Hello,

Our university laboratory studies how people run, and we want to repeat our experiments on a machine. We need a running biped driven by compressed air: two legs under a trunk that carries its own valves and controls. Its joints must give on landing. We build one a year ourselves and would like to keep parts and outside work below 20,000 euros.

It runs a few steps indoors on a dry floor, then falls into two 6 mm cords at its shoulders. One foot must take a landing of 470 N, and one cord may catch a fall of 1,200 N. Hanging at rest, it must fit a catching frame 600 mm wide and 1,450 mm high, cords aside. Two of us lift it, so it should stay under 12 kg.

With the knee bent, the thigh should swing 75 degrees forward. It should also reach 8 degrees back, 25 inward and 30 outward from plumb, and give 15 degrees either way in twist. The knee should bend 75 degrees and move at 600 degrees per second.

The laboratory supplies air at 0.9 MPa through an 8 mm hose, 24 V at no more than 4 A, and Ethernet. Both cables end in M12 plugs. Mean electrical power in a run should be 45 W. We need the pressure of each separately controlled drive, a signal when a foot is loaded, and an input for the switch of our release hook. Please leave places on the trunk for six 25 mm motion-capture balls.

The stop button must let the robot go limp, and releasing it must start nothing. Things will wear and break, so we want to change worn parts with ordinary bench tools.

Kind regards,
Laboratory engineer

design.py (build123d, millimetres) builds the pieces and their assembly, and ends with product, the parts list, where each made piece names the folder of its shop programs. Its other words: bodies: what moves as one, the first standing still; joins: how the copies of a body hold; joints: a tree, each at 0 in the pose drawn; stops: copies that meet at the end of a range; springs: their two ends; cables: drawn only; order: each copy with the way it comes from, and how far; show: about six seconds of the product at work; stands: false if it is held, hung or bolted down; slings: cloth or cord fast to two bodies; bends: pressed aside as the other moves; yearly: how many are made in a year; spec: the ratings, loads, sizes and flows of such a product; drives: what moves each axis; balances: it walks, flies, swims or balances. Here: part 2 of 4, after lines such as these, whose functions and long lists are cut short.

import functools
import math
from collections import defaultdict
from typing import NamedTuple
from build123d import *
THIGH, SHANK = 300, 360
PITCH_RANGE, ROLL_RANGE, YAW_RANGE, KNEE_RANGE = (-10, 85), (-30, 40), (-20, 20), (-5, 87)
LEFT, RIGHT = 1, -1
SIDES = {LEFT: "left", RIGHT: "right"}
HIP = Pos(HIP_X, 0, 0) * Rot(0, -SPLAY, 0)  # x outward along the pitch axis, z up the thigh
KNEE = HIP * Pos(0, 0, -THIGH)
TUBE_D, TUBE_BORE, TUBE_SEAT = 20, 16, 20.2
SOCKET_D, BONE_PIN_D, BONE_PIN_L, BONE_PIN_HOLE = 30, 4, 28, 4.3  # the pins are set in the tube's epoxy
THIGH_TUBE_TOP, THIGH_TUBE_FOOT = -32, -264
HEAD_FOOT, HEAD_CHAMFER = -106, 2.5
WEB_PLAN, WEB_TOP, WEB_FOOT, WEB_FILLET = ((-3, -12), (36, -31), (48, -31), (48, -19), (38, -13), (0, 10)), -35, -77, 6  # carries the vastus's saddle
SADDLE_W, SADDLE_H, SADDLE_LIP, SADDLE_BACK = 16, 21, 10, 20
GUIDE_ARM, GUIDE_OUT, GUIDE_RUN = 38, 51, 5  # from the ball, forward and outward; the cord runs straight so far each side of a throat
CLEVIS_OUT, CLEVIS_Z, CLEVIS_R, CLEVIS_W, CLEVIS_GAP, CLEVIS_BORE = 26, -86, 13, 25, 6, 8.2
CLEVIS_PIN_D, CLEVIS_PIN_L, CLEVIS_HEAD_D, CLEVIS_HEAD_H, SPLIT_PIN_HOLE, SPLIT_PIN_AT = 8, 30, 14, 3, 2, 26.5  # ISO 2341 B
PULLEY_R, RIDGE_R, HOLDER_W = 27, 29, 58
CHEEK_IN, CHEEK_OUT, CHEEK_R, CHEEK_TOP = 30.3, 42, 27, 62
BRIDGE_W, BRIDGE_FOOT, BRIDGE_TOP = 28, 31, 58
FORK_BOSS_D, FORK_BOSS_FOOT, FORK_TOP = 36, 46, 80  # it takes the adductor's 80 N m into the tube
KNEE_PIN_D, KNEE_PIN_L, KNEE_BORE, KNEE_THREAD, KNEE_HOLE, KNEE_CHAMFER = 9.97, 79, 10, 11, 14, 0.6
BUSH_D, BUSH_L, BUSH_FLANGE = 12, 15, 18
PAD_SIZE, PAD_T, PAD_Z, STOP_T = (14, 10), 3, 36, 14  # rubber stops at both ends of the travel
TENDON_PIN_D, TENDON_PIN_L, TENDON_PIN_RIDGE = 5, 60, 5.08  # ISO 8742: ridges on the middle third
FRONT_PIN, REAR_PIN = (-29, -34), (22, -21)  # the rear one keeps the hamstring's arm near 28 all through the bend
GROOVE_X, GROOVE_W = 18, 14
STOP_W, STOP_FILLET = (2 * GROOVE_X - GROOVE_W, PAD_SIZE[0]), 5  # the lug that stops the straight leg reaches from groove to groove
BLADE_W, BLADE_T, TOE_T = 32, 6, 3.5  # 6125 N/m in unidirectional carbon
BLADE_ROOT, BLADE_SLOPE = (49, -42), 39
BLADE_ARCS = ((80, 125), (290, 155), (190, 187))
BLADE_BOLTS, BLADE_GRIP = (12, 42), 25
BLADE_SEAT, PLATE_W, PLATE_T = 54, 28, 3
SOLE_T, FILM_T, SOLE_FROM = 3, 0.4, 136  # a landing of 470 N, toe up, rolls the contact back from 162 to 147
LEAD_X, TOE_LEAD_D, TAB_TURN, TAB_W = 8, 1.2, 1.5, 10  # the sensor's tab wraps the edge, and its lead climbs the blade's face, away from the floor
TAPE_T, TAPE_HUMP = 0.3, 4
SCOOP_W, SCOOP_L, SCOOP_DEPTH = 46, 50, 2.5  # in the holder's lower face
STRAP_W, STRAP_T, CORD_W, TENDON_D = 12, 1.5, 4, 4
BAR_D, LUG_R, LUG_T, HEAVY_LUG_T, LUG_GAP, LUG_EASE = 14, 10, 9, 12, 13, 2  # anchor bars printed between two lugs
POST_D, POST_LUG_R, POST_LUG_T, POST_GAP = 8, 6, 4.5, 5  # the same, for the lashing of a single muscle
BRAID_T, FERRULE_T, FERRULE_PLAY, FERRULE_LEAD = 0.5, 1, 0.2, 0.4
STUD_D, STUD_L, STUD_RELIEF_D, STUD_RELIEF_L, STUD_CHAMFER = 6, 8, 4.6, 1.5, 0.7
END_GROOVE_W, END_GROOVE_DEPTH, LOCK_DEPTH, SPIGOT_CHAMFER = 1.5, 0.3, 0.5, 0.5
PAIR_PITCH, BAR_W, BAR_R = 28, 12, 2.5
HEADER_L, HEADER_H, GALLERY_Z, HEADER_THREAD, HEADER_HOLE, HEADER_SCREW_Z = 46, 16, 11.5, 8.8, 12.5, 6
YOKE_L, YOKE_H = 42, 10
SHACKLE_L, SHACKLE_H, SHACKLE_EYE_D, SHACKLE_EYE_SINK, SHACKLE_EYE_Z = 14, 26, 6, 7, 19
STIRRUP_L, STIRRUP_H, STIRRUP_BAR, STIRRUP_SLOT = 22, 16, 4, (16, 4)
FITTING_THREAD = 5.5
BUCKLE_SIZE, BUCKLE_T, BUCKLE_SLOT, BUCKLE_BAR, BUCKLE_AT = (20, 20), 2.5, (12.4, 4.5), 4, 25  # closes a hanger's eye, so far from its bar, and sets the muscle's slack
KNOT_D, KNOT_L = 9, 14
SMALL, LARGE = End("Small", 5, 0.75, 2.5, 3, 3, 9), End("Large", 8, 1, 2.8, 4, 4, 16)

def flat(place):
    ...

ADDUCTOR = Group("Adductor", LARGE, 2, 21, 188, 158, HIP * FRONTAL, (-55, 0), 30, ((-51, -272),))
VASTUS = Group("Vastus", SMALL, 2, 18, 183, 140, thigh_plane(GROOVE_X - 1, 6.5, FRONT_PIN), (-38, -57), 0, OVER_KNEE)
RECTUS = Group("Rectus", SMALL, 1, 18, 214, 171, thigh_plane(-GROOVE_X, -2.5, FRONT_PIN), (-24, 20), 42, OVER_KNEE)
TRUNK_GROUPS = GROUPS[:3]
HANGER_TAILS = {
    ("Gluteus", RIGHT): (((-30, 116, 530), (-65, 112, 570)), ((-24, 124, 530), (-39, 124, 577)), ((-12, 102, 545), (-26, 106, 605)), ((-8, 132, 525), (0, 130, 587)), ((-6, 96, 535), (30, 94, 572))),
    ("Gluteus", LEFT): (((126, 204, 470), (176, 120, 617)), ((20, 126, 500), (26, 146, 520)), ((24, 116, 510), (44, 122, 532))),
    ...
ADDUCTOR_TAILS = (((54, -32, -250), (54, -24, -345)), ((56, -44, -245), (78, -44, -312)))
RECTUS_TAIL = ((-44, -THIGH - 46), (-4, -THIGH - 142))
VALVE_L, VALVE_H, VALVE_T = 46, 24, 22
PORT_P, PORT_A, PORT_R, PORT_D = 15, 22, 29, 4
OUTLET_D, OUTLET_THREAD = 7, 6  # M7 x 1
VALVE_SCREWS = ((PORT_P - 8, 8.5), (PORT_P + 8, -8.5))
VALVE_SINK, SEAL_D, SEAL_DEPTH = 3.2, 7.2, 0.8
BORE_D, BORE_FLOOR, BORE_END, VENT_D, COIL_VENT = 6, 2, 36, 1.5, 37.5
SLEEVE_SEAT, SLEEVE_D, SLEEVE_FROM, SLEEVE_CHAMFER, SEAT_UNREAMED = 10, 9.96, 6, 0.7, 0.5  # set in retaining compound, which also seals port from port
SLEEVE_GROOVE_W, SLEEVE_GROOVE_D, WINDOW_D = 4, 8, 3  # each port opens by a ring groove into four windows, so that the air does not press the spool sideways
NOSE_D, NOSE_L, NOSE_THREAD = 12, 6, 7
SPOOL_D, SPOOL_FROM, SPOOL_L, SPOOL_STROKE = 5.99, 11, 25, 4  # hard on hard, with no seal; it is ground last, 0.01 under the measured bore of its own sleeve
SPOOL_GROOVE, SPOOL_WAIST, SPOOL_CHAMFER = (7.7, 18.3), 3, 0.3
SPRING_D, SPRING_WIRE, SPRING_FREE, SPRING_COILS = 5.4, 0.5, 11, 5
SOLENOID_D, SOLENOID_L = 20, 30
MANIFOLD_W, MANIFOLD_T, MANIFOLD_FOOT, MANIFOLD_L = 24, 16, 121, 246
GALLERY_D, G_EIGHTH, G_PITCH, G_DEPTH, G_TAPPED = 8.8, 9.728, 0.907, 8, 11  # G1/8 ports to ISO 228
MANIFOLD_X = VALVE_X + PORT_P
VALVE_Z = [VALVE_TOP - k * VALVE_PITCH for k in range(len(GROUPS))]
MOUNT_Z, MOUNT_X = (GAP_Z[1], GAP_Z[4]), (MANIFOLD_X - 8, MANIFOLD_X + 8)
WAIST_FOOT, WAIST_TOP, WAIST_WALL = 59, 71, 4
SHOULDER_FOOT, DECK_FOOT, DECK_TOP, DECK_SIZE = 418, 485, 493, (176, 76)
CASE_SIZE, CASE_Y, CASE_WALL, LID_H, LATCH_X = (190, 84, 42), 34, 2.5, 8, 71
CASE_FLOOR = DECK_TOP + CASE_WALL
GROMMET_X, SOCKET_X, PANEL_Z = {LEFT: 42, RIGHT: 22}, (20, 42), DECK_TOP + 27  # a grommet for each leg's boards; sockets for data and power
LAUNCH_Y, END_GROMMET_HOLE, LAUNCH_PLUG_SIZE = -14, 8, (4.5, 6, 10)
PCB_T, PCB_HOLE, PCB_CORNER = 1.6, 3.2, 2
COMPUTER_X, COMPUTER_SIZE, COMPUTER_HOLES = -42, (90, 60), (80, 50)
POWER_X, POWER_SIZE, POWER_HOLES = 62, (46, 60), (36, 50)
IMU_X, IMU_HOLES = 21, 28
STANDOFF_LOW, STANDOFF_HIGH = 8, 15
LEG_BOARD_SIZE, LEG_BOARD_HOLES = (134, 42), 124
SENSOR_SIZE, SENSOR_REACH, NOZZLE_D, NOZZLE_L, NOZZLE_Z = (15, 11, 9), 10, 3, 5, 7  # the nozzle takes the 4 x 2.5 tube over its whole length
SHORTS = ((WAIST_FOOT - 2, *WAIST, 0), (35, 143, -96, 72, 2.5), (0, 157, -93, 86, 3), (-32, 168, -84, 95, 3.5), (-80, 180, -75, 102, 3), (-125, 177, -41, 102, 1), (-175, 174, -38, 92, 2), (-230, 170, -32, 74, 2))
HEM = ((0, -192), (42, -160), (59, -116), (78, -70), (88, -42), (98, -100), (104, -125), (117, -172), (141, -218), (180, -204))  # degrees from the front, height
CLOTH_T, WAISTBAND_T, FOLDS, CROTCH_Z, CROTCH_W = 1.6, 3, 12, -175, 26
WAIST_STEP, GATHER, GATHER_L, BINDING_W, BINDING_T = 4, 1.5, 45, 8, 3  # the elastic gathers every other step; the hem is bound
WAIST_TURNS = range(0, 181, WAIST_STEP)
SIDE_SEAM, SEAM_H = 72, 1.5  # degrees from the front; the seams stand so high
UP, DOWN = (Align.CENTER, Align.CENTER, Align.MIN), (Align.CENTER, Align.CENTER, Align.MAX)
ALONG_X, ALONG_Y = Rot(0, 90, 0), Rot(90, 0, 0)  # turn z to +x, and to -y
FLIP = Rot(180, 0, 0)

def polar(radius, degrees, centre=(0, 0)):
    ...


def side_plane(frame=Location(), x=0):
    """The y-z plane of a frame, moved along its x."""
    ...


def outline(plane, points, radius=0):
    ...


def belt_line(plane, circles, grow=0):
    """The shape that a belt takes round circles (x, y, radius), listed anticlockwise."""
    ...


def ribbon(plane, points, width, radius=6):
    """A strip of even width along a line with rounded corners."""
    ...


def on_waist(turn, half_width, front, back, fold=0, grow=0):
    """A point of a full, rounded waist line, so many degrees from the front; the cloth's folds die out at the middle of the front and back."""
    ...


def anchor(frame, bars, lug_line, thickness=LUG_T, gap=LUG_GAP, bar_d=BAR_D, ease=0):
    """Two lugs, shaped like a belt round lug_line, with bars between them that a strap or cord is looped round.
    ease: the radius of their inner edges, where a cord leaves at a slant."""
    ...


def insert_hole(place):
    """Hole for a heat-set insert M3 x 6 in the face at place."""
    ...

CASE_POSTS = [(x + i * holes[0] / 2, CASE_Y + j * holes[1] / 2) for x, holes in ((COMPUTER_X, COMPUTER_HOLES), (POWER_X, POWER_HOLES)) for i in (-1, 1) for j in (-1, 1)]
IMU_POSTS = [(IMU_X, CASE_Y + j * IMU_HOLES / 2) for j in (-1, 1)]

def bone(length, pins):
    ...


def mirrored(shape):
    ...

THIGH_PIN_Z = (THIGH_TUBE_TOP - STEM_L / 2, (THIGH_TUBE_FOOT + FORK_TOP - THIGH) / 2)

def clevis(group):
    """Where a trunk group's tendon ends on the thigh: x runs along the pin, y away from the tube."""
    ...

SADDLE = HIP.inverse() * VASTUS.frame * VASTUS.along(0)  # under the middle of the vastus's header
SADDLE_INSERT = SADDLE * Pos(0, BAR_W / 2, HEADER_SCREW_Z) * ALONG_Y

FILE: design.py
@functools.cache
def make_left_thigh_head():
    """A sleeve on the tube, with a clevis for each trunk group, and a deep web out to the saddle that the vastus's header sits on"""
    root = 6 - CLEVIS_OUT
    with BuildPart() as head:
        with Locations((0, 0, HEAD_FOOT)):
            Cylinder(SOCKET_D / 2, THIGH_TUBE_TOP - HEAD_FOOT, align=UP)
        chamfer(head.edges().sort_by(Axis.Z)[-1], HEAD_CHAMFER)
        with BuildSketch(Plane.XY.offset(WEB_FOOT)) as plan:
            Circle(SOCKET_D / 2)
            Polygon(*WEB_PLAN, align=None)
            fillet(plan.vertices().sort_by_distance((0, 0, 0))[:2], WEB_FILLET)
        extrude(amount=WEB_TOP - WEB_FOOT)
        with BuildSketch(side_plane(SADDLE)):
            half, top = BAR_W / 2, HEADER_H + BAR_R
            add(outline(Plane.XY, [(-half, -SADDLE_LIP), (half, -SADDLE_H), (half + SADDLE_BACK, -SADDLE_H), (half + SADDLE_BACK, top), (-half, top)], 1))
            with Locations((half, 0)):
                RectangleRounded(2 * BAR_W, 2 * HEADER_H, BAR_R, align=(Align.MAX, Align.MIN), mode=Mode.SUBTRACT)
        extrude(amount=SADDLE_W / 2, both=True)
        add(insert_hole(SADDLE_INSERT), mode=Mode.SUBTRACT)
        for group in TRUNK_GROUPS:
            add(anchor(clevis(group), [], [(0, 0, CLEVIS_R), (root, 20, 6), (root, -12, 6)], (CLEVIS_W - CLEVIS_GAP) / 2, CLEVIS_GAP, ease=LUG_EASE))
            with Locations(clevis(group) * ALONG_X):
                Cylinder(CLEVIS_BORE / 2, CLEVIS_W, mode=Mode.SUBTRACT)
        with Locations(Pos(0, 0, HEAD_FOOT) * FLIP):
            CounterSinkHole(TUBE_SEAT / 2, TUBE_SEAT / 2 + 0.8, THIGH_TUBE_TOP - HEAD_FOOT, 90)
        with Locations(Pos(0, 0, THIGH_PIN_Z[0]) * ALONG_Y):
            Cylinder(BONE_PIN_HOLE / 2, SOCKET_D + 6, mode=Mode.SUBTRACT)
    return head.part


def make_right_thigh_head():
    return mirrored(make_left_thigh_head())


def make_thigh_tube():
    return bone(THIGH_TUBE_TOP - THIGH_TUBE_FOOT, [z - THIGH_TUBE_FOOT for z in THIGH_PIN_Z])


@functools.cache
def make_left_knee_fork():
    """Two round cheeks on a bridge; the adductor is tied to the inner one."""
    bar = ADDUCTOR.path[-1]
    with BuildPart() as fork:
        with BuildSketch(Plane.YZ.offset(CHEEK_IN)) as cheek:
            Circle(CHEEK_R)
            Rectangle(BRIDGE_W + 4, CHEEK_TOP, align=(Align.CENTER, Align.MIN))
            fillet(cheek.vertices().group_by(Axis.Y)[0], 20)
            fillet(cheek.vertices().group_by(Axis.Y)[-1], 4)
        extrude(amount=CHEEK_OUT - CHEEK_IN)
        fillet(fork.faces().sort_by(Axis.X)[-1].edges(), 3)
        mirror(about=Plane.YZ)
        with Locations((0, 0, BRIDGE_FOOT)):
            Box(2 * CHEEK_IN, BRIDGE_W, BRIDGE_TOP - BRIDGE_FOOT, align=UP)
        with BuildPart(Plane.XY.offset(FORK_BOSS_FOOT)) as boss:
            Cylinder(FORK_BOSS_D / 2, FORK_TOP - FORK_BOSS_FOOT, align=UP)
            chamfer(boss.edges().filter_by(GeomType.CIRCLE), 3)
        add(anchor(KNEE.inverse() * ADDUCTOR.frame, [bar], [(*bar, LUG_R), (bar[0] + 15, bar[1] + 14, 5.5), (bar[0] + 15, bar[1] - 8, 5.5)][::-1]))
        with Locations((0, 0, FORK_TOP)):
            CounterSinkHole(TUBE_SEAT / 2, TUBE_SEAT / 2 + 0.8, FORK_TOP - THIGH - THIGH_TUBE_FOOT, 90)
        with Locations(Pos(0, 0, THIGH + THIGH_PIN_Z[1]) * ALONG_Y):
            Cylinder(BONE_PIN_HOLE / 2, FORK_BOSS_D, mode=Mode.SUBTRACT)
        with Locations(*(Rot(0, side * 90, 0) * Pos(0, 0, CHEEK_OUT) for side in SIDES)):
            CounterBoreHole(KNEE_BORE / 2, 8, CHEEK_OUT - KNEE_PIN_L / 2, CHEEK_OUT)
    return fork.part


def make_right_knee_fork():
    return mirrored(make_left_knee_fork())


def make_knee_pin():
    with BuildPart() as pin:
        Cylinder(KNEE_PIN_D / 2, KNEE_PIN_L)
        chamfer(pin.edges().filter_by(GeomType.CIRCLE), KNEE_CHAMFER)
        with Locations(Pos(0, 0, KNEE_PIN_L / 2), FLIP * Pos(0, 0, KNEE_PIN_L / 2)):
            Hole(2.5, KNEE_THREAD)
            Hole(2.1, KNEE_HOLE)
    return pin.part


def make_knee_pad():
    with BuildPart() as pad:
        with BuildSketch():
            RectangleRounded(*PAD_SIZE, 1.5)
        extrude(amount=PAD_T)
    return pad.part


def blade_centres():
    """The centre of each arc, so that the sole lies SHANK under the knee."""
    headings = [BLADE_SLOPE] + [min(heading, 180) for _, heading in BLADE_ARCS]
    fall = sum(r * (math.cos(math.radians(a)) - math.cos(math.radians(b))) for (r, _), a, b in zip(BLADE_ARCS, headings, headings[1:]))
    straight = (SHANK - SOLE_T - FILM_T + BLADE_ROOT[1] - fall) / math.sin(math.radians(BLADE_SLOPE))
    at, centres = polar(straight, -BLADE_SLOPE, BLADE_ROOT), []
    for (r, end), start in zip(BLADE_ARCS, headings):
        centres.append(polar(-r, 90 - start, at))
        at = polar(r, 90 - end, centres[-1])
    return centres


BLADE_CENTRES = blade_centres()
ROOT = Pos(0, *BLADE_ROOT) * Rot(-BLADE_SLOPE, 0, 0)  # y down the blade's back, z out of it


def on_blade(arc, heading, out=0):
    """A point (y, z) on the blade's back, or so far outside it."""
    return polar(BLADE_ARCS[arc][0] + out, 90 - heading, BLADE_CENTRES[arc])


def on_root(way, out):
    point = (ROOT * Pos(0, way, out)).position
    return (point.Y, point.Z)


@functools.cache
def make_blade_holder():
    """The knee's pulley, with its two stop lugs and tendon pins, and the slanted seat of the blade."""
    chin, nose, heel = (-37, -43), (56, -104), on_root(BLADE_SEAT, -BLADE_T)
    stop = BRIDGE_W / 2 + PAD_T
    with BuildPart() as holder:
        with BuildSketch(Plane.YZ):
            Circle(PULLEY_R)
            add(outline(Plane.XY, [(-PULLEY_R + 1, 0), (-PULLEY_R + 1, -18), (chin[0], -26), chin, nose, heel, on_root(-2, -BLADE_T), (30, -35), (30, -18), (22, -14), (10, 0)], 1.5))
        extrude(amount=HOLDER_W / 2, both=True)
        with Locations(*(Pos(x, 0, 0) * ALONG_X for side in SIDES for x in (side * (HOLDER_W / 2 - 1.5), side * (GROOVE_X - GROOVE_W / 2 - 1.5)))):
            Cylinder(RIDGE_R, 3)
        for angle, way, width in zip(KNEE_RANGE, (-1, 1), STOP_W):
            lug = [(way * stop, 10), (way * stop, PAD_Z + 3), (way * (stop + STOP_T - 4), PAD_Z + 2), (way * (stop + STOP_T + 4), 16), (way * 26, -4)]
            with BuildSketch(side_plane(Rot(-angle, 0, 0))) as profile:
                add(outline(Plane.XY, lug[::-way], 1))
                Circle(PULLEY_R)
                fillet(profile.vertices().sort_by_distance((way * stop, stop, 0))[0], STOP_FILLET)
            extrude(amount=width / 2, both=True)
        for side in SIDES:
            for pocket in ((FRONT_PIN, (-35, -14)), (REAR_PIN, (40, -19), (35, -8))):
                extrude(belt_line(Plane.YZ.offset(side * GROOVE_X), [(*at, 8) for at in pocket]), amount=GROOVE_W / 2, both=True, mode=Mode.SUBTRACT)
            with Locations(Pos(side * GROOVE_X, FRONT_PIN[0] - 8, FRONT_PIN[1] - 4)):
                Box(GROOVE_W, 14, 22, mode=Mode.SUBTRACT)
            with Locations(ROOT * Pos(side * 18, BLADE_SEAT + 10, -BLADE_T - 20)):  # lightening, open at the foot
                Box(14, 78, 22, align=(Align.CENTER, Align.MAX, Align.CENTER), mode=Mode.SUBTRACT)
        with BuildSketch(Plane((0, *nose), (1, 0, 0), (0, chin[1] - nose[1], nose[0] - chin[0]))):
            RectangleRounded(SCOOP_W, 2 * SCOOP_L, 6)
        extrude(amount=SCOOP_DEPTH, mode=Mode.SUBTRACT)
        with Locations(Pos(0, nose[0] - 4, nose[1] - 12) * Rot(57, 0, 0)):  # the notch in the lower edge
            Cylinder(17, 70, mode=Mode.SUBTRACT)
        for way in BLADE_BOLTS:
            with Locations(ROOT * Pos(0, way, -BLADE_T)):
                Hole(3.3, BLADE_GRIP)
            with Locations(ROOT * Pos(0, way, -BLADE_T - BLADE_GRIP)):
                Cylinder(8, 40, align=DOWN, mode=Mode.SUBTRACT)
        with Locations(*(Rot(0, side * 90, 0) * Pos(0, 0, HOLDER_W / 2) for side in SIDES)):
            CounterSinkHole(BUSH_D / 2, BUSH_D / 2 + 0.5, HOLDER_W / 2, 90)
        with Locations(*(Pos(0, *pin) * ALONG_X for pin in (FRONT_PIN, REAR_PIN))):
            Cylinder(TENDON_PIN_D / 2, HOLDER_W, mode=Mode.SUBTRACT)
    return holder.part


def make_blade():
    """A sprinter's carbon blade, trimmed narrow and drilled."""
    headings = [BLADE_SLOPE] + [heading for _, heading in BLADE_ARCS]
    with BuildPart() as blade:
        with BuildSketch(Plane.YZ):
            with BuildLine():
                for thick in ((0, 0, 0, 0), (BLADE_T, BLADE_T, BLADE_T, TOE_T)):
                    Line(on_root(0, -thick[0]), on_blade(0, BLADE_SLOPE, -thick[0]))
                    for k in range(3):
                        ThreePointArc(*(on_blade(k, headings[k] + f * (headings[k + 1] - headings[k]), -thick[k] - f * (thick[k + 1] - thick[k])) for f in (0, 0.5, 1)))
                Line(on_root(0, 0), on_root(0, -BLADE_T))
                Line(on_blade(2, headings[3]), on_blade(2, headings[3], -TOE_T))
            make_face()
        extrude(amount=BLADE_W / 2, both=True)
        with Locations(*(ROOT * Pos(0, way, 0) for way in BLADE_BOLTS)):
            Hole(3.3, BLADE_T)
    return blade.part


def make_backing_plate():
    """Spreads the bolts' load on the blade"""
    with BuildPart() as plate:
        with BuildSketch():
            with Locations((0, BLADE_SEAT / 2)):
                RectangleRounded(PLATE_W, BLADE_SEAT - 2, 5)
            with Locations(*((0, way) for way in BLADE_BOLTS)):
                Circle(3.3, mode=Mode.SUBTRACT)
        extrude(amount=PLATE_T)
    return plate.part


SOLE_ARCS = ((BLADE_ARCS[2][0], BLADE_ARCS[2][1] - BLADE_ARCS[1][1]), (BLADE_ARCS[1][0], BLADE_ARCS[1][1] - SOLE_FROM))  # radius and turn, from the toe


def at_heading(arc, heading):
    """A frame on the blade's back: y runs toward the root and z into the blade."""
    return Pos(0, *on_blade(arc, heading)) * Rot(180 - heading, 0, 0)


TOE, TAB = at_heading(2, BLADE_ARCS[2][1]), at_heading(1, BLADE_ARCS[1][1])


def tread(out, thickness):
    """A strip as wide as the blade that lies so far outside its back. The origin is at the toe, and it curves up along +y."""
    with BuildPart() as strip:
        with BuildSketch(Plane.YZ):
            with BuildLine():
                ends = []
                for depth in (out, out + thickness):
                    toe = JernArc((0, -depth), (1, 0), SOLE_ARCS[0][0] + depth, SOLE_ARCS[0][1])
                    shin = JernArc(toe @ 1, toe % 1, SOLE_ARCS[1][0] + depth, SOLE_ARCS[1][1])
                    ends.append((toe @ 0, shin @ 1))
                for start, end in zip(*ends):
                    Line(start, end)
            make_face()
        extrude(amount=BLADE_W / 2, both=True)
    return strip.part


def on_face(arc, turn, thickness, inside):
    """A thin skin round part of the blade's section, so many degrees long. inside: the line (x, z) that it lies on, from the +x edge."""
    outside = [(x + math.copysign(thickness, x) * (abs(x) == BLADE_W / 2), z + thickness * (z >= BLADE_T)) for x, z in inside]
    with BuildPart() as skin:
        revolve(outline(Plane.XZ, inside + outside[::-1]), Axis((0, 0, BLADE_ARCS[arc][0]), (1, 0, 0)), turn)
    return skin.part


def make_sole():
    return tread(FILM_T, SOLE_T)


def make_toe_sensor():
    """Film force sensor between the blade and the whole sole"""
    edge = BLADE_W / 2
    with BuildPart() as sensor:
        add(tread(0, FILM_T))
        with Locations(TOE.inverse() * TAB):
            add(on_face(1, TAB_TURN, FILM_T, [(edge, -FILM_T), (edge, BLADE_T), (edge - TAB_W, BLADE_T)]))
    return sensor.part


def lead_tape(arc, turn, width):
    """Holds the sensor's lead on the blade's face, and turns down over the edges."""
    edge, over = BLADE_W / 2, BLADE_T + TOE_LEAD_D + 0.1
    hump = [(LEAD_X + TAPE_HUMP, BLADE_T), (LEAD_X + TOE_LEAD_D / 2, over), (LEAD_X - TOE_LEAD_D / 2, over), (LEAD_X - TAPE_HUMP, BLADE_T)]
    return on_face(arc, turn, TAPE_T, [(edge, 0.5), (edge, BLADE_T), *hump, (edge - width, BLADE_T)] + [(-edge, 0.5)] * (width == BLADE_W))


# ======== Muscles

def spigot_grooves(end):
    """Where the two grooves begin that the crimp presses the bladder into."""
    return [round(-end.head - end.collar - share * end.spigot, 1) for share in (0.22, 0.55)]


def end_profile(end):
    """Radius and height of a muscle end: the stud points up from the seat at z = 0, the spigot down."""
    spigot, tip = -end.head - end.collar, -end.length
    stud = [(STUD_D / 2 - STUD_CHAMFER, STUD_L), (STUD_D / 2, STUD_L - STUD_CHAMFER), (STUD_D / 2, STUD_RELIEF_L), (STUD_RELIEF_D / 2, STUD_RELIEF_L), (STUD_RELIEF_D / 2, 0)]
    r = end.bore / 2
    grooves = [p for z in spigot_grooves(end) for p in ((r, z), (r - END_GROOVE_DEPTH, z), (r - END_GROOVE_DEPTH, z - END_GROOVE_W), (r, z - END_GROOVE_W))]
    lock = [(end.neck / 2 - LOCK_DEPTH, -end.head), (end.neck / 2 - LOCK_DEPTH, -end.head - END_GROOVE_W), (end.neck / 2, -end.head - END_GROOVE_W)]
    return stud, [(end.neck / 2, -end.head), *lock, (end.neck / 2, spigot), (r, spigot), *grooves, (r, tip + SPIGOT_CHAMFER), (r - SPIGOT_CHAMFER, tip)]


def muscle_end(end, drilled):
    """A port's stud is right-handed and a plug's left-handed, so that a muscle screws in and out like a turnbuckle"""
    stud, spigot = end_profile(end)
    with BuildPart() as part:
        revolve(outline(Plane.XZ, [(0, STUD_L), *stud, (end.neck / 2, 0), *spigot, (0, -end.length)]), Axis.Z)
        with BuildSketch():
            RegularPolygon(end.flats / 2, 6, major_radius=False)
        extrude(amount=-end.head)
        if drilled:
            Hole(end.air / 2)
    return part.part


def make_small_port():
    return muscle_end(SMALL, True)


def make_small_plug():
    return muscle_end(SMALL, False)


def make_large_port():
    return muscle_end(LARGE, True)


def make_large_plug():
    return muscle_end(LARGE, False)


def ferrule(end):
    """Drawn before the crimp, as it slides over braid and collar. The crimp closes it until the rubber is squeezed 25%, and rolls its rim into the collar's groove"""
    length, bore = end.collar + end.spigot, (end.neck + FERRULE_PLAY) / 2
    with BuildPart() as ring:
        Cylinder(end.flats / 2, length, align=DOWN)
        with Locations(Pos(), Pos(0, 0, -length) * FLIP):
            CounterSinkHole(bore, bore + FERRULE_LEAD, length, 90)
    return ring.part


def make_small_ferrule():
    return ferrule(SMALL)


def make_large_ferrule():
    return ferrule(LARGE)


def sleeve(group, inner, outer):
    """A tube that swells between the two spigots; inner and outer are (diameter at the neck, at the belly)."""
    grip, length, swell = group.end.spigot, group.length + 2 * group.end.spigot, 1.2 * group.belly
    with BuildPart() as part:
        with BuildSketch(Plane.XZ):
            with BuildLine():
                for neck, belly in (inner, outer):
                    points = [(d / 2, -z) for d, z in ((neck, 0), (neck, grip), (belly, grip + swell), (belly, length - grip - swell), (neck, length - grip), (neck, length))]
                    for k in (0, 2, 4):
                        Line(points[k], points[k + 1])
                    for k in (1, 3):
                        Spline(points[k], points[k + 1], tangents=((0, -1), (0, -1)))
                for z in (0, -length):
                    Line((inner[0] / 2, z), (outer[0] / 2, z))
            make_face()
        revolve(axis=Axis.Z)
    return part.part


def make_braid(group):
    return sleeve(group, (group.end.neck - 2 * BRAID_T, group.belly - 2 * BRAID_T), (group.end.neck, group.belly))


def make_bladder(group):
    """The rubber tube inside the braid"""
    belly = group.belly - 2 * BRAID_T
    return sleeve(group, (group.end.bore, belly - 2 * group.end.wall), (group.end.neck - 2 * BRAID_T, belly))


PAIR_X = (-PAIR_PITCH / 2, PAIR_PITCH / 2)
GALLERY_END = -PAIR_PITCH / 2 - 1


def make_muscle_header():
    """Hangs a pair of muscles and feeds both from one fitting. The cross hole is for the screw of the vastus's saddle"""
    with BuildPart() as header:
        with BuildSketch(Plane.YZ):
            RectangleRounded(BAR_W, HEADER_H, BAR_R, align=(Align.CENTER, Align.MIN))
        extrude(amount=HEADER_L / 2, both=True)
        with Locations(*(Pos(x, 0, 0) * FLIP for x in PAIR_X)):
            Hole(STUD_D / 2, HEADER_THREAD)
            Hole(2.5, HEADER_HOLE)
        with Locations(Pos(HEADER_L / 2, 0, GALLERY_Z) * ALONG_X):
            Hole(2.5, FITTING_THREAD)
            Hole(2.1, HEADER_L / 2 - GALLERY_END)
        with Locations(Pos(0, 0, HEADER_SCREW_Z) * ALONG_Y):
            Cylinder(1.7, BAR_W, mode=Mode.SUBTRACT)
    return header.part


def make_muscle_yoke():
    """Gathers the pull of a pair of muscles on one tendon."""
    with BuildPart() as yoke:
        with BuildSketch(Plane.YZ):
            RectangleRounded(BAR_W, YOKE_H, BAR_R, align=(Align.CENTER, Align.MIN))
        extrude(amount=YOKE_L / 2, both=True)
        with Locations(*((x, 0, 0) for x in PAIR_X)):
            Hole(STUD_D / 2)
    return yoke.part


def make_muscle_shackle():
    """Hangs and feeds a single muscle; its lashing passes through the eye"""
    with BuildPart() as block:
        with BuildSketch(Plane.YZ):
            RectangleRounded(BAR_W, SHACKLE_H, BAR_R, align=(Align.CENTER, Align.MIN))
        extrude(amount=SHACKLE_L / 2, both=True)
        with Locations(FLIP):
            Hole(STUD_D / 2, HEADER_THREAD)
            Hole(2.5, HEADER_HOLE)
        with Locations(Pos(SHACKLE_L / 2, 0, GALLERY_Z) * ALONG_X):
            Hole(2.5, FITTING_THREAD)
            Hole(2.1, SHACKLE_L / 2)
        with Locations(*SHACKLE_EYES):
            CounterSinkHole(SHACKLE_EYE_D / 2, SHACKLE_EYE_SINK / 2, SHACKLE_L, 90)
    return block.part


SHACKLE_EYES = [Pos(0, 0, SHACKLE_EYE_Z) * Rot(0, way * 90, 0) * Pos(0, 0, SHACKLE_L / 2) for way in (1, -1)]
STIRRUP_SLOT_Z = STIRRUP_H - STIRRUP_BAR - STIRRUP_SLOT[1] / 2


def make_muscle_stirrup():
    """Joins a single muscle to its tendon, which passes through the slot."""
    with BuildPart() as block:
        with BuildSketch(Plane.XZ):
            RectangleRounded(STIRRUP_L, STIRRUP_H, BAR_R, align=(Align.CENTER, Align.MIN))
            with Locations((0, STIRRUP_SLOT_Z)):
                SlotOverall(*STIRRUP_SLOT, mode=Mode.SUBTRACT)
        extrude(amount=BAR_W / 2, both=True)
        with Locations(FLIP):
            Hole(STUD_D / 2, STIRRUP_SLOT_Z)
    return block.part


# ======== Tendons and hangers: webbing or cord with a loop at each end

def strap(runs, loops, eyes, width=STRAP_W, buckle=None):
    """runs: lines of (y, z). loops: (place, size, corner radius) round a header, yoke or bar. eyes: (centre, diameter) round a bar or pin.
    buckle: the place where the doubled webbing humps over a buckle's middle bar."""
    with BuildPart() as webbing:
        with BuildSketch(Plane.YZ):
            for run in runs:
                add(ribbon(Plane.XY, run, STRAP_T, (BAR_D + STRAP_T) / 2))
            if buckle:
                slot, hump = (BUCKLE_BAR + BUCKLE_SLOT[1]) / 2, BUCKLE_T + 2 * STRAP_T
                weave = [(0, BUCKLE_AT), (0, slot), (hump, slot), (hump, -slot), (0, -slot), (0, -BUCKLE_SIZE[1] / 2 - 2)]
                add(ribbon(Plane.XY, [flat(buckle * Pos(0, *at)) for at in weave], 2 * STRAP_T, 2))
            for grow, mode in ((STRAP_T, Mode.ADD), (0, Mode.SUBTRACT)):
                for place, (across, height), radius in loops:
                    with Locations(Pos(*flat(place)) * Rot(0, 0, place.orientation.X)):
                        Rectangle(across, height, mode=mode) if radius + grow == 0 else RectangleRounded(across + 2 * grow, height + 2 * grow, radius + grow, mode=mode)
                for centre, d in eyes:
                    with Locations(centre):
                        Circle(d / 2 + grow, mode=mode)
        extrude(amount=width / 2, both=True)
    return webbing.part


def hanger_strap(group):
    """From the origin's bar down to each header. A trunk group's is threaded round its bar and doubled back through a buckle.
    A single muscle's is a lashing, tied to length."""
    if group.count == 1:
        bridge = SHACKLE_H - SHACKLE_EYE_Z - SHACKLE_EYE_D / 2 + 0.8
        bar = group.along(group.drop - SHACKLE_H + bridge / 2)
        return strap([[group.origin, flat(bar)]], [(bar, (SHACKLE_L, bridge), 0)], [(group.origin, POST_D)], CORD_W)
    bars = [group.along(group.drop - HEADER_H / 2, row) for row in group.rows]
    buckle = group.along(BUCKLE_AT)
    fork = flat(buckle * Pos(0, 0, -BUCKLE_SIZE[1] / 2 - 1))
    return strap([[fork, flat(bar)] for bar in bars], [(bar, (BAR_W, HEADER_H), BAR_R) for bar in bars], [(group.origin, BAR_D)], buckle=buckle)


def make_adductor_hanger():
    """A spliced sling of cord, laid over a bar that lies along the pitch axis, with the header in both bights"""
    bar, top = ADDUCTOR.along(ADDUCTOR.drop - HEADER_H / 2), ADDUCTOR.drop - HEADER_H - STRAP_T / 2
    with BuildPart() as hanger:
        add(strap([], [(bar, (BAR_W, HEADER_H), BAR_R)], [], 2 * CORD_W))
        with Locations(ADDUCTOR.along(top)):
            Cylinder(CORD_W / 2, top - BAR_D / 2, align=UP)
        with Locations(Pos(0, *ADDUCTOR.origin) * ALONG_Y):
            Cylinder(BAR_D / 2 + STRAP_T, 2 * CORD_W)
            Cylinder(BAR_D / 2, 2 * CORD_W, mode=Mode.SUBTRACT)
    return hanger.part


def make_hanger_buckle():
    """Three-bar slide; the pull jams the tail under the loaded webbing"""
    with BuildPart() as buckle:
        with BuildSketch():
            RectangleRounded(*BUCKLE_SIZE, 3)
            with GridLocations(0, BUCKLE_BAR + BUCKLE_SLOT[1], 1, 2):
                RectangleRounded(*BUCKLE_SLOT, 0.5, mode=Mode.SUBTRACT)
        extrude(amount=BUCKLE_T)
    return buckle.part


def with_tails(shape, root, tails):
    """Adds loose, frayed ends of webbing that leave the eye at root."""
    with BuildPart() as part:
        add(shape)
        for start, (bend, tip) in zip(root, tails):
            line = Edge.make_bezier(start, bend, tip)
            loft([Face(Wire.make_circle(d / 2, Plane(line @ f, z_dir=line % f))) for f, d in ((0, 1.6), (0.12, 6), (0.35, 10), (0.6, 11), (0.85, 12), (1, 16))])
    return part.part


def in_frame(place, points):
    return [(place.inverse() * Pos(*p)).position for p in points]


def make_hanger(group, side=LEFT):
    shape, tails = hanger_strap(group), HANGER_TAILS.get((group.name, side))
    if not tails:
        return shape
    tails = [in_frame(sided(group.frame, side), tail) for tail in tails]
    centre, roots = Vector(0, *group.origin), []
    for k, (bend, _) in enumerate(tails):
        out = Vector(0, bend.Y - centre.Y, bend.Z - centre.Z).normalized()
        roots.append(centre + out * (BAR_D + STRAP_T) / 2 + Vector(2 * k - len(tails) + 1, 0, 0))
    return with_tails(shape, roots, tails)


def knot(place):
    """A knot in webbing that runs along the place's z."""
    with BuildPart() as part:
        with BuildSketch(side_plane(place)):
            Ellipse(KNOT_D / 2, KNOT_L / 2)
        extrude(amount=STRAP_W / 2 + 0.5, both=True)
        fillet(part.edges().filter_by(GeomType.ELLIPSE), 2)
    return part.part


def make_tendon(group):
    """From a thigh muscle's yoke or stirrup to the bar or pin that it pulls on. One loop is made on the bench; the other end is tied to length."""
    foot, eye = group.drop + group.span, (group.path[-1], BAR_D if group is ADDUCTOR else TENDON_PIN_D)
    if group.count == 1:
        bar, tails = group.along(foot + STIRRUP_H - STIRRUP_BAR / 2), [[group.path[-1], *RECTUS_TAIL]] * (group is RECTUS)
        shape = strap([[flat(bar), *group.path], *tails], [(bar, (BAR_W, STIRRUP_BAR), 0)], [eye])
    else:
        bar = group.along(foot + YOKE_H / 2)
        shape = strap([[flat(bar), *group.path]], [(bar, (BAR_W, YOKE_H), BAR_R)], [eye], CORD_W if group is VASTUS else STRAP_W)
    with BuildPart() as tendon:
        add(shape)
        if group is RECTUS:
            add(knot(Pos(0, *RECTUS_TAIL[0]) * Pos(0, 1, -5)))
        if group is ADDUCTOR:
            add(knot(group.along(foot + YOKE_H + KNOT_L / 2 + 2)))
    if group is not ADDUCTOR:
        return tendon.part
    root = group.along(foot + YOKE_H + 8).position
    return with_tails(tendon.part, [root + Vector(4, 0, 0), root + Vector(3, 0, 1.5)], [in_frame(group.frame, tail) for tail in ADDUCTOR_TAILS])


def make_cord_tendon(group):
    """A trunk group's tendon, in the trunk's coordinates: hollow braid that lies flat round the yokes, and is round where it runs through the guides.
    Both ends are spliced on the bench; the lower eye is drawn through the guides and pinned in its clevis"""
    foot, eye_r = group.drop + group.span + YOKE_H / 2, (CLEVIS_PIN_D + TENDON_D) / 2
    bars, gather = [group.along(foot, row) for row in group.rows], foot + (50 if group.count > 2 else 14)
    pin = HIP * clevis(group)
    route = [(group.frame * group.along(gather - 4)).position] + [(guide * Pos(0, 0, z)).position for guide in group.guides for z in (GUIDE_RUN, -GUIDE_RUN)]
    route.append((pin * Pos(0, 0, eye_r + 1)).position)
    with BuildPart() as tendon:
        with BuildLine() as line:
            start = route[0]
            for before, corner, after in zip(route, route[1:], route[2:]):
                enter, leave = (corner + (to - corner).normalized() * (GUIDE_RUN - 1) for to in (before, after))
                Line(start, enter)
                TangentArc(enter, leave, tangent=corner - before) if (corner - before).get_angle(after - corner) > 0.1 else Line(enter, leave)
                start = leave
            Line(start, route[-1])
        with BuildSketch(Plane(route[0], z_dir=route[1] - route[0])):
            Circle(TENDON_D / 2)
        sweep(path=line.wire())
        with Locations(pin * ALONG_X):
            Torus(eye_r, TENDON_D / 2)
        with Locations(group.frame):
            add(strap([[flat(bar), flat(group.along(gather))] for bar in bars], [(bar, (BAR_W, YOKE_H), BAR_R) for bar in bars], [], 1.5 * TENDON_D))
    return tendon.part

# ======== Valves and manifolds

def make_valve_body():
    """x runs along the spool, z = 0 seats on the manifold. Supply P and exhaust R are in the back, outlet A in the front."""
    axis = VALVE_T / 2
    with BuildPart() as body:
        Box(VALVE_L, VALVE_H, VALVE_T, align=(Align.MIN, Align.CENTER, Align.MIN))
        with Locations(Pos(VALVE_L, 0, axis) * ALONG_X):
            Hole(NOSE_D / 2, NOSE_THREAD)
            Hole(NOSE_D / 2 - 0.5, VALVE_L - BORE_END)
            Hole(SLEEVE_SEAT / 2, VALVE_L - SLEEVE_FROM - SEAT_UNREAMED)
            Hole(SLEEVE_SEAT / 2 - 0.1, VALVE_L - SLEEVE_FROM)
            Hole(BORE_D / 2 - 0.1, VALVE_L - BORE_FLOOR)
        with Locations(Pos(0, 0, axis) * ALONG_X * FLIP):
            Hole(VENT_D / 2, SLEEVE_FROM)
        with Locations(*(Pos(x, 0, 0) * FLIP for x in (PORT_P, PORT_R))):
            Hole(PORT_D / 2, axis)
        with Locations(Pos(PORT_P, 0, 0) * FLIP):
            Hole(SEAL_D / 2, SEAL_DEPTH)
        with Locations(Pos(COIL_VENT, 0, 0) * FLIP):
            Hole(VENT_D / 2, axis)
        with Locations((PORT_A, 0, VALVE_T)):
            Hole(OUTLET_D / 2, OUTLET_THREAD)
            Hole(OUTLET_D / 2 - 0.5, axis)
        with Locations(*((x, y, VALVE_T) for x, y in VALVE_SCREWS)):
            CounterBoreHole(1.7, 3, VALVE_SINK)
    return body.part


SLEEVE_L = BORE_END - SLEEVE_FROM
SLEEVE_PORTS = [x - SLEEVE_FROM for x in (PORT_P, PORT_A, PORT_R)]


def make_valve_sleeve():
    """The hardened liner in which the spool runs."""
    with BuildPart() as liner:
        Cylinder(SLEEVE_D / 2, SLEEVE_L, align=UP)
        chamfer(liner.edges().sort_by(Axis.Z)[0], SLEEVE_CHAMFER)
        with Locations((0, 0, SLEEVE_L)):
            CounterSinkHole(BORE_D / 2, BORE_D / 2 + SPOOL_CHAMFER, SLEEVE_L, 90)
        for z in SLEEVE_PORTS:
            with BuildSketch(Plane.XY.offset(z)):
                Circle(SLEEVE_D)
                Circle(SLEEVE_GROOVE_D / 2, mode=Mode.SUBTRACT)
            extrude(amount=SLEEVE_GROOVE_W / 2, both=True, mode=Mode.SUBTRACT)
            with Locations(Pos(0, 0, z) * ALONG_X, Pos(0, 0, z) * ALONG_Y):
                Cylinder(WINDOW_D / 2, SLEEVE_D, mode=Mode.SUBTRACT)
    return liner.part


SPOOL_PROFILE = [(SPOOL_D / 2 - SPOOL_CHAMFER, 0), (SPOOL_D / 2, SPOOL_CHAMFER), *((r / 2, z) for z, pair in zip(SPOOL_GROOVE, ((SPOOL_D, SPOOL_WAIST), (SPOOL_WAIST, SPOOL_D))) for r in pair), (SPOOL_D / 2, SPOOL_L - SPOOL_CHAMFER), (SPOOL_D / 2 - SPOOL_CHAMFER, SPOOL_L)]


def make_valve_spool():
    """At rest its waist joins A to R and vents the muscle; from 1.8 to 2.2 of stroke it holds; beyond, it joins P to A. It opens 18 mm2 each way."""
    with BuildPart() as spool:
        revolve(outline(Plane.XZ, [(0, 0), *SPOOL_PROFILE, (0, SPOOL_L)]), Axis.Z)
    return spool.part


def make_spool_spring():
    """Presses with 1.9 N at rest and 5.6 N at full stroke."""
    with BuildPart() as spring:
        Cylinder(SPRING_D / 2, SPOOL_FROM - BORE_FLOOR, align=UP)
        Hole(SPRING_D / 2 - SPRING_WIRE)
    return spring.part


PLUNGER_OUT = VALVE_L - SPOOL_FROM - SPOOL_L


def make_solenoid():
    with BuildPart() as case:
        Cylinder(SOLENOID_D / 2, SOLENOID_L, align=UP)
        chamfer(case.edges().sort_by(Axis.Z)[-1], 1)
        Cylinder(NOSE_D / 2, NOSE_L, align=DOWN)
        with Locations((0, 0, 8 - SPOOL_STROKE)):
            Cylinder(4.05, 14 + SPOOL_STROKE, align=UP, mode=Mode.SUBTRACT)
            Cylinder(1.55, 8 + NOSE_L, align=DOWN, mode=Mode.SUBTRACT)
    return case.part


def make_solenoid_plunger():
    with BuildPart() as plunger:
        with Locations((0, 0, 8)):
            Cylinder(4, 14, align=UP)
            Cylinder(1.5, 8 + PLUNGER_OUT, align=DOWN)
    return plunger.part


MANIFOLD_PORTS = [z - MANIFOLD_FOOT for z in VALVE_Z]
MANIFOLD_TAPS = [(x - PORT_P, z + y) for z in MANIFOLD_PORTS for x, y in VALVE_SCREWS]
MANIFOLD_MOUNTS = [(x - MANIFOLD_X, z - MANIFOLD_FOOT) for x in MOUNT_X for z in MOUNT_Z]
MANIFOLD_THREAD, MANIFOLD_HOLE = 9.5, 12


def make_manifold():
    """A bar with a gallery from end to end; the valves seat on its face toward -y."""
    with BuildPart() as bar:
        Box(MANIFOLD_W, MANIFOLD_T, MANIFOLD_L, align=UP)
        Hole(GALLERY_D / 2)
        with Locations(FLIP, Pos(0, 0, MANIFOLD_L)):
            Hole(G_EIGHTH / 2, G_TAPPED)
        face = Plane.XZ.offset(MANIFOLD_T / 2)
        with Locations(*(face.location * Pos(0, z) for z in MANIFOLD_PORTS)):
            Hole(PORT_D / 2, MANIFOLD_T / 2)
        with Locations(*(face.location * Pos(*at) for at in MANIFOLD_TAPS)):
            Hole(1.5, MANIFOLD_THREAD)
            Hole(1.25, MANIFOLD_HOLE)
        with Locations(*(face.location * Pos(*at) for at in MANIFOLD_MOUNTS)):
            Hole(1.7, MANIFOLD_T)
    return bar.part


# ======== Air fittings for 6 mm tube

AIR_D, SENSE_D, HOSE_D, FITTING_D = 6, 4, 8, 10
FITTING_H, ELBOW_H, ELBOW_REACH, TEE_L, TEE_BRANCH = 17, 10, 17, 28, 13
UNION_PITCH, UNION_L = 11, 16
TIE_W, TIE_T, TIE_PITCH, TIE_BITE = 3.6, 1, AIR_D, 0.4
EAR_CLAMP_W, EAR_CLAMP_T, EAR_CLAMP_BORE = 3.2, 0.4, 4.1  # it slides on at 4.6; the tube has grown to 4.3 on the nozzle


def fitting(thread, straight, elbow):
    """Push-in fitting on an M5, M7 or G1/8 stud, with a mouth upward, toward +x, or both."""
    stud, flats, bore = {5: (4, 8, 2.5), OUTLET_D: (5, FITTING_D, 4), G_EIGHTH: (6, 13, 4.5)}[thread]
    top = FITTING_H + ELBOW_H * elbow if straight else ELBOW_H + FITTING_D / 2
    with BuildPart() as part:
        Cylinder(thread / 2, stud, align=DOWN)
        with BuildSketch():
            RegularPolygon(flats / 2, 6, major_radius=False)
        extrude(amount=3)
        with Locations((0, 0, 3)):
            Cylinder(FITTING_D / 2 + 0.2 * elbow - 0.1, top - 3 + 0.4 * (not straight), align=UP)
        mouths = [Pos(0, 0, top)] * straight + [Pos(ELBOW_REACH, 0, ELBOW_H) * ALONG_X] * elbow
        if elbow:
            with Locations(mouths[-1]):
                Cylinder(FITTING_D / 2 - 0.2, ELBOW_REACH, align=DOWN)
                Hole(bore / 2 - 0.1, ELBOW_REACH)
        with Locations((0, 0, top if straight else ELBOW_H + bore / 2)):
            Hole(bore / 2, top + stud) if straight else Cylinder(bore / 2, top + stud, align=DOWN, mode=Mode.SUBTRACT)
        with Locations(*mouths):
            Hole(AIR_D / 2 + 0.1, 10)
    return part.part


def make_manifold_plug():
    with BuildPart() as plug:
        Cylinder(G_EIGHTH / 2, G_DEPTH, align=DOWN)
        with BuildSketch():
            RegularPolygon(2.5, 6, major_radius=False)
        extrude(amount=-4, mode=Mode.SUBTRACT)
    return plug.part


def make_sensor_tee():
    """Runs along z; the thin branch to the pressure sensor points to +x."""
    with BuildPart() as tee:
        Cylinder(FITTING_D / 2, TEE_L)
        with Locations(Pos(TEE_BRANCH, 0, 0) * ALONG_X):
            Cylinder(SENSE_D / 2 + 2, TEE_BRANCH, align=DOWN)
            Cylinder(SENSE_D / 2 + 0.1, TEE_BRANCH, align=DOWN, mode=Mode.SUBTRACT)
        Hole(AIR_D / 2 + 0.1)
    return tee.part


def union_mouths(count):
    return [(UNION_PITCH * (k - (count - 1) / 2), 0, UNION_L) for k in range(count)]


def branch_union(count):
    """One mouth toward -z branches into so many toward +z."""
    with BuildPart() as part:
        with BuildSketch(Plane.XY.offset(-4)):
            SlotOverall(count * UNION_PITCH, UNION_PITCH)
        extrude(amount=UNION_L + 4)
        Cylinder(FITTING_D / 2, UNION_L, align=DOWN)
        Box((count - 1) * UNION_PITCH, 4, 4, mode=Mode.SUBTRACT)
        with Locations((0, 0, 0), *union_mouths(count)):
            Cylinder(AIR_D / 2 + 0.1, UNION_L, align=DOWN, mode=Mode.SUBTRACT)
    return part.part


def make_ear_clamp():
    """Pinched shut on a sensing tube, over the sensor's nozzle"""
    with BuildPart() as clamp:
        with BuildSketch():
            for grow, mode in ((EAR_CLAMP_T, Mode.ADD), (0, Mode.SUBTRACT)):
                Circle(EAR_CLAMP_BORE / 2 + grow, mode=mode)
                with Locations((0, EAR_CLAMP_BORE / 2)):
                    Rectangle(1 + 2 * grow, 3 + 2 * grow, mode=mode)
        extrude(amount=EAR_CLAMP_W / 2, both=True)
    return clamp.part


def make_tube_tie():
    """Drawn tight round two air tubes that run along z, side by side on y."""
    with BuildPart() as tie:
        with BuildSketch():
            SlotCenterToCenter(TIE_PITCH, AIR_D - TIE_BITE + 2 * TIE_T, 90)
            with Locations((0, (TIE_PITCH + AIR_D) / 2)):
                Rectangle(4, 4, align=(Align.CENTER, Align.MIN))
            SlotCenterToCenter(TIE_PITCH, AIR_D - TIE_BITE, 90, mode=Mode.SUBTRACT)
        extrude(amount=TIE_W / 2, both=True)
    return tie.part


def make_inlet_union():
    """Two mouths at each end feed the bottles; the compressor's hose plugs in from -y."""
    with BuildPart() as part:
        with BuildSketch():
            SlotOverall(2 * UNION_PITCH, UNION_PITCH)
        extrude(amount=UNION_L, both=True)
        with Locations(ALONG_Y):
            Cylinder(HOSE_D / 2 + 2, UNION_L + 4, align=UP)
            Cylinder(HOSE_D / 2 + 0.1, UNION_L + 4, align=UP, mode=Mode.SUBTRACT)
        Box(UNION_PITCH, 4, 4, mode=Mode.SUBTRACT)
        with Locations(*union_mouths(2)):
            Cylinder(AIR_D / 2 + 0.1, 2 * UNION_L, align=DOWN, mode=Mode.SUBTRACT)
    return part.part


# ======== Case and boards

CASE_FRONT, CASE_BACK = CASE_Y - CASE_SIZE[1] / 2, CASE_Y + CASE_SIZE[1] / 2
CASE = Pos(0, CASE_Y, DECK_TOP)
GROMMETS = [Pos(x, CASE_FRONT, PANEL_Z) * ALONG_Y for x in GROMMET_X.values()]
PANEL_SOCKETS = [Pos(x, CASE_BACK, PANEL_Z) * Rot(-90, 0, 0) for x in SOCKET_X]
END_GROMMET = Pos(-CASE_SIZE[0] / 2, CASE_Y + LAUNCH_Y, CASE_FLOOR + STANDOFF_LOW + STANDOFF_HIGH + 2 * PCB_T + 3) * Rot(0, -90, 0)
GROMMET_HOLE, PANEL_THREAD, RIM = 16, 12, 3
LATCH_W, CASE_RIB, LID_PANEL, LID_SINK = 14, (2, 30), 12, 1  # a rib guards each side of a latch; the lid's middle is sunk


def make_case():
    """Clear polycarbonate case, drilled for posts, grommets and sockets."""
    length, width, height = CASE_SIZE
    with BuildPart() as case:
        with BuildSketch():
            RectangleRounded(length, width, 8)
        extrude(amount=height)
        with BuildSketch(Plane.XY.offset(height)):
            RectangleRounded(length + 2 * RIM, width + 2 * RIM, 8 + RIM)
        extrude(amount=-3)
        with Locations(*((side * LATCH_X, -width / 2, height - 24) for side in SIDES)):
            Box(LATCH_W, RIM, 4, align=(Align.CENTER, Align.MAX, Align.MIN))
        with Locations(*((side * LATCH_X + way * (LATCH_W / 2 + 2), -width / 2, height) for side in SIDES for way in (-1, 1))):
            Box(CASE_RIB[0], RIM, CASE_RIB[1], align=(Align.CENTER, Align.MAX, Align.MAX))
        with BuildSketch(Plane.XY.offset(CASE_WALL)):
            RectangleRounded(length - 2 * CASE_WALL, width - 2 * CASE_WALL, 8 - CASE_WALL)
        extrude(amount=height, mode=Mode.SUBTRACT)
        with Locations(*((x, y - CASE_Y, CASE_WALL) for x, y in CASE_POSTS + IMU_POSTS)):
            Hole(1.7, CASE_WALL)
        for places, d in ((GROMMETS, GROMMET_HOLE), ([END_GROMMET], END_GROMMET_HOLE), (PANEL_SOCKETS, PANEL_THREAD + 0.2)):
            with Locations(*(CASE.inverse() * place for place in places)):
                Hole(d / 2, CASE_WALL)
    return case.part


def make_case_lid():
    length, width = CASE_SIZE[0] + 2 * RIM, CASE_SIZE[1] + 2 * RIM
    with BuildPart() as lid:
        with BuildSketch():
            RectangleRounded(length, width, 8 + RIM)
        extrude(amount=LID_H)
        chamfer(lid.faces().sort_by(Axis.Z)[-1].edges(), 1.5)
        with BuildSketch():
            RectangleRounded(length - 10, width - 10, 6)
        extrude(amount=LID_H - CASE_WALL, mode=Mode.SUBTRACT)
        with BuildSketch(Plane.XY.offset(LID_H)):
            RectangleRounded(length - 2 * LID_PANEL, width - 2 * LID_PANEL, 4)
        extrude(amount=-LID_SINK, mode=Mode.SUBTRACT)
    return lid.part


def make_case_latch():
    """Hooks over the lid and under a lug of the case; the origin is on the lid's lower front edge."""
    with BuildPart() as latch:
        extrude(outline(Plane.YZ, [(0, -24), (RIM, -24), (RIM, -27), (-3, -27), (-7, -30), (-8, -28), (-3, -19), (-3, -6), (-6, -4), (-6, LID_H - 1), (-3, LID_H + 1.5), (6, LID_H + 1.5), (6, LID_H), (0, LID_H)]), amount=LATCH_W / 2, both=True)
    return latch.part


def split_grommet(hole, bores, lead):
    """Goes round leads that have their plugs on, by a slit at one side that is not drawn; it grips each of them."""
    with BuildPart() as grommet:
        edge, lip = hole / 2, hole * (1 / 2 + 1 / 16)
        revolve(outline(Plane.XZ, [(0, 2), (lip, 2), (lip, 0), (edge, 0), (edge, -CASE_WALL), (lip, -CASE_WALL), (lip, -CASE_WALL - 2), (0, -CASE_WALL - 2)]), Axis.Z)
        with Locations(*bores):
            Hole(lead / 2)
    return grommet.part


def make_launch_plug():
    """The lead enters the face at z = 0; the far end has two sockets."""
    with BuildPart() as plug:
        Box(*LAUNCH_PLUG_SIZE, align=DOWN)
        Hole(1, 4)
        with Locations(*(Pos(0, way, -LAUNCH_PLUG_SIZE[2]) * FLIP for way in (-1, 1))):
            Hole(0.5, 4)
    return plug.part


def make_panel_socket():
    """M12 round socket (IEC 61076-2), flange outside the wall"""
    with BuildPart() as socket:
        with BuildSketch():
            RegularPolygon(8, 6, major_radius=False)
        extrude(amount=3)
        Cylinder(PANEL_THREAD / 2, 13, align=UP)
        Cylinder(PANEL_THREAD / 2, 8, align=DOWN)
        with Locations((0, 0, 13)):
            Hole(4.2, 9)
        with Locations((0, 0, 4)), PolarLocations(2.5, 4, 45):
            Cylinder(0.5, 7, align=UP)
    return socket.part


def board(size, holes):
    with BuildPart() as pcb:
        with BuildSketch():
            RectangleRounded(*size, PCB_CORNER)
            with Locations(*holes):
                Circle(PCB_HOLE / 2, mode=Mode.SUBTRACT)
        extrude(amount=PCB_T)
    return pcb.part


def corners(size):
    return [(i * size[0] / 2, j * size[1] / 2) for i in (-1, 1) for j in (-1, 1)]


LEG_BOARD_BOLTS = [(j * LEG_BOARD_HOLES / 2, 0) for j in (-1, 1)]


def make_sensor_board():
    return board(LEG_BOARD_SIZE, LEG_BOARD_BOLTS)


def make_pressure_sensor():
    """The origin is the nozzle's mouth, which faces +z; the board lies toward -y"""
    width, height, depth = SENSOR_SIZE
    with BuildPart() as sensor:
        with Locations((0, PCB_T - NOZZLE_Z, -SENSOR_REACH)):
            Box(width, height, depth, align=(Align.CENTER, Align.MIN, Align.MAX))
        revolve(outline(Plane.XZ, [(0, 0), (NOZZLE_D / 2 - 0.25, 0), (NOZZLE_D / 2, -0.25), (NOZZLE_D / 2, -NOZZLE_L), (NOZZLE_D, -SENSOR_REACH), (0, -SENSOR_REACH)]), Axis.Z)
        Hole(NOZZLE_D / 4, SENSOR_REACH)
    return sensor.part


def make_driver_board():
    return board(LEG_BOARD_SIZE, LEG_BOARD_BOLTS)


def make_power_board():
    return board(POWER_SIZE, corners(POWER_HOLES))


def module(parts):
    """A bought board with its larger parts (x, y, length, width, height)"""
    with BuildPart() as part:
        add(board(COMPUTER_SIZE, corners(COMPUTER_HOLES)))
        for x, y, *size in parts:
            with Locations((x, y, PCB_T)):
                Box(*size, align=UP)
    return part.part


def make_processor_board():
    return module([(0, 0, 22, 22, 3), (24, -4, 10, 14, 1.5), (-24, 4, 12, 20, 1.5), (0, -25, 52, 5, STANDOFF_HIGH), (41, 14, 6, 10, 9), (41, -14, 6, 8, 9)])


def make_interface_board():
    return module([(0, 8, 14, 14, 1.5), (-24, 0, 8, 18, 1.5), (41, 0, 6, 38, 6), (-41, LAUNCH_Y, 6, 6, 6)])


def make_inertial_unit():
    with BuildPart() as unit:
        Box(22, IMU_HOLES + 8, 3, align=UP)
        Box(22, IMU_HOLES - 8, 12, align=UP)
        with Locations(*((0, j * IMU_HOLES / 2) for j in (-1, 1))):
            Hole(1.7)
    return unit.part


# ======== Shorts

def between(table, at):
    """The row of a table at that value of its first column."""
    for low, high in zip(table, table[1:]):
        if min(low[0], high[0]) <= at <= max(low[0], high[0]):
            return [a + (b - a) * (at - low[0]) / (high[0] - low[0]) for a, b in zip(low[1:], high[1:])]


def on_cloth(turn, z, grow):
    """A point so far outside the cloth's inner face."""
    gather = GATHER * (turn % (2 * WAIST_STEP) == 0) * max(0, 1 - (SHORTS[0][0] - z) / GATHER_L)
    return (*on_waist(turn, *between(SHORTS, z), grow and grow + gather), z)


def down_cloth(turn, grow):
    """Points from the waistband down to the hem's binding."""
    top, (hem,) = SHORTS[0][0], between(HEM, turn)
    return [on_cloth(turn, top + (hem + BINDING_W - top) * k / 8, grow) for k in range(9)]


def cloth_section(turn, raised=0):
    """The cloth from the gathered waistband down to the bound hem."""
    inside, outside, (hem,) = down_cloth(turn, 0), down_cloth(turn, CLOTH_T + raised), between(HEM, turn)
    band = on_cloth(turn, SHORTS[0][0], WAISTBAND_T + raised)
    with BuildLine() as section:
        Spline(*inside)
        Polyline(inside[0], (*inside[0][:2], WAIST_TOP + 1), (*band[:2], WAIST_TOP + 1), band, outside[0])
        Spline(*outside)
        Polyline(outside[-1], *(on_cloth(turn, z, BINDING_T + raised) for z in (hem + BINDING_W, hem)), on_cloth(turn, hem, 0), inside[-1])
    return section.wire()


@functools.cache
def make_left_shorts_half():
    """Split-sided running shorts, from the centre seam outward: a front and a back panel between three raised seams."""
    front, back = between(SHORTS, CROTCH_Z)[1:3]
    seams = (0, SIDE_SEAM, 180)
    sections = {turn: cloth_section(turn, SEAM_H * (turn in seams)) for turn in WAIST_TURNS}
    skin = [Face(sections[0]), Face(sections[180])]
    for middle in range(0, 181, 2 * WAIST_STEP):
        turns = [turn for turn in (middle - WAIST_STEP, middle, middle + WAIST_STEP) if turn in sections]
        skin += Shell.make_loft([sections[turn] for turn in turns], ruled=any(turn in seams for turn in turns)).faces()
    with BuildPart() as shorts:
        add(Solid(Shell(skin)).fix())
        crotch = [(front - CLOTH_T - 1, CROTCH_Z), (front + 20, CROTCH_Z - 6), (back - 20, CROTCH_Z - 6), (back + CLOTH_T + 1, CROTCH_Z)]
        extrude(ribbon(Plane.YZ.offset(0.5), crotch, CLOTH_T / 2, 30), amount=CROTCH_W / 2, dir=(1, 0, 0))
    return shorts.part


def make_right_shorts_half():
    return mirrored(make_left_shorts_half())


# ======== Standard parts

def screw(standard, d, length):
    head_d, head_h, key = {"ISO4762": {3: (5.5, 3, 2.5)}, "ISO7380": {3: (5.7, 1.65, 2), 5: (9.5, 2.75, 3), 6: (10.5, 3.3, 4)}}[standard][d]
    r = d / 2
    with BuildPart() as part:
        with BuildSketch(Plane.XZ):
            with BuildLine():
                Polyline((0, head_h), (0, -length), (0.8 * r, -length), (r, 0.2 * r - length), (r, 0), (head_d / 2, 0))
                if standard == "ISO7380":
                    RadiusArc((head_d / 2, 0), (0.7 * key, head_h), -0.55 * head_d)
                    Line((0.7 * key, head_h), (0, head_h))
                else:
                    Polyline((head_d / 2, 0), (head_d / 2, head_h), (0, head_h))
            make_face()
        revolve(axis=Axis.Z)
        with BuildSketch(Plane.XY.offset(head_h)):
            RegularPolygon(key / 2, 6, major_radius=False)
        extrude(amount=-0.4 * d, mode=Mode.SUBTRACT)
    return part.part


def nut(d, flats, height, collar=0):
    with BuildPart() as part:
        with BuildSketch():
            RegularPolygon(flats / 2, 6, major_radius=False)
        extrude(amount=height)
        if collar:
            Cylinder(0.46 * flats, height + collar, align=UP)
        Hole(d / 2)
    return part.part


def ring(bore, d, height, align=UP):
    with BuildPart() as part:
        Cylinder(d / 2, height, align=align)
        Hole(bore / 2)
    return part.part


def dowel(d, length):
    with BuildPart() as part:
        Cylinder(d / 2, length, align=UP)
        chamfer(part.edges().filter_by(GeomType.CIRCLE), d / 10)
    return part.part


def make_tendon_pin():
    with BuildPart() as pin:
        add(dowel(TENDON_PIN_D, TENDON_PIN_L))
        with Locations((0, 0, TENDON_PIN_L / 2)):
            Cylinder(TENDON_PIN_RIDGE / 2, TENDON_PIN_L / 3)
    return pin.part


def make_clevis_pin():
    with BuildPart() as pin:
        Cylinder(CLEVIS_PIN_D / 2, CLEVIS_PIN_L, align=DOWN)
        end = pin.faces().sort_by(Axis.Z)[0]
        chamfer(end.edges(), 0.8, 2, reference=end)
        Cylinder(CLEVIS_HEAD_D / 2, CLEVIS_HEAD_H, align=UP)
        chamfer(pin.faces().sort_by(Axis.Z)[-1].edges(), 1)
        with Locations(Pos(0, 0, -SPLIT_PIN_AT) * ALONG_Y):
            Cylinder(SPLIT_PIN_HOLE / 2, 2 * CLEVIS_PIN_D, mode=Mode.SUBTRACT)
    return pin.part


def make_split_pin():
    """Half-round wire, as fitted: the eye stands on z = 0, and the legs are bent apart behind the clevis pin."""
    d, eye, height, legs, spread = 1.75, 3.5, 4, {1: 18.5, -1: 16}, 60
    gap = d / 100
    inside, centre = (eye - d) / 2 + gap, height - eye / 2
    root = (centre ** 2 + gap ** 2 - inside ** 2) / (2 * (inside - gap))
    x, z = (root + gap) * inside / (root + inside), root * centre / (root + inside)
    with BuildPart() as pin:
        for side, length in legs.items():
            with BuildSketch() as wire:
                Circle(d / 2)
                with Locations((side * (gap - d), 0)):
                    Rectangle(2 * d, 2 * d, mode=Mode.SUBTRACT)
            with BuildLine(Plane.XZ) as leg:
                Line((side * gap, 0), (side * gap, -CLEVIS_PIN_D))
                bend = JernArc((side * gap, -CLEVIS_PIN_D), (0, -1), d, side * spread)
                Line(bend @ 1, bend @ 1 + (bend % 1) * (length - CLEVIS_PIN_D - bend.length))
            sweep(wire.sketch, path=leg.line)
        with BuildLine(Plane.XZ) as loop:
            foot = TangentArc((-gap, 0), (-x, z), tangent=(0, 1))
            crown = TangentArc((-x, z), (x, z), tangent=foot % 1)
            TangentArc((x, z), (gap, 0), tangent=crown % 1)
        sweep(wire.sketch, path=loop.line)
    return pin.part


def make_valve_seal():
    with BuildPart() as part:
        Torus(3, 0.5)
    return part.part


def make_knee_bush():
    with BuildPart() as bush:
        Cylinder(BUSH_D / 2, BUSH_L - 1, align=DOWN)
        chamfer(bush.edges().sort_by(Axis.Z)[0], 0.4)
        Cylinder(BUSH_FLANGE / 2, 1, align=UP)
        Hole(KNEE_BORE / 2)
    return bush.part
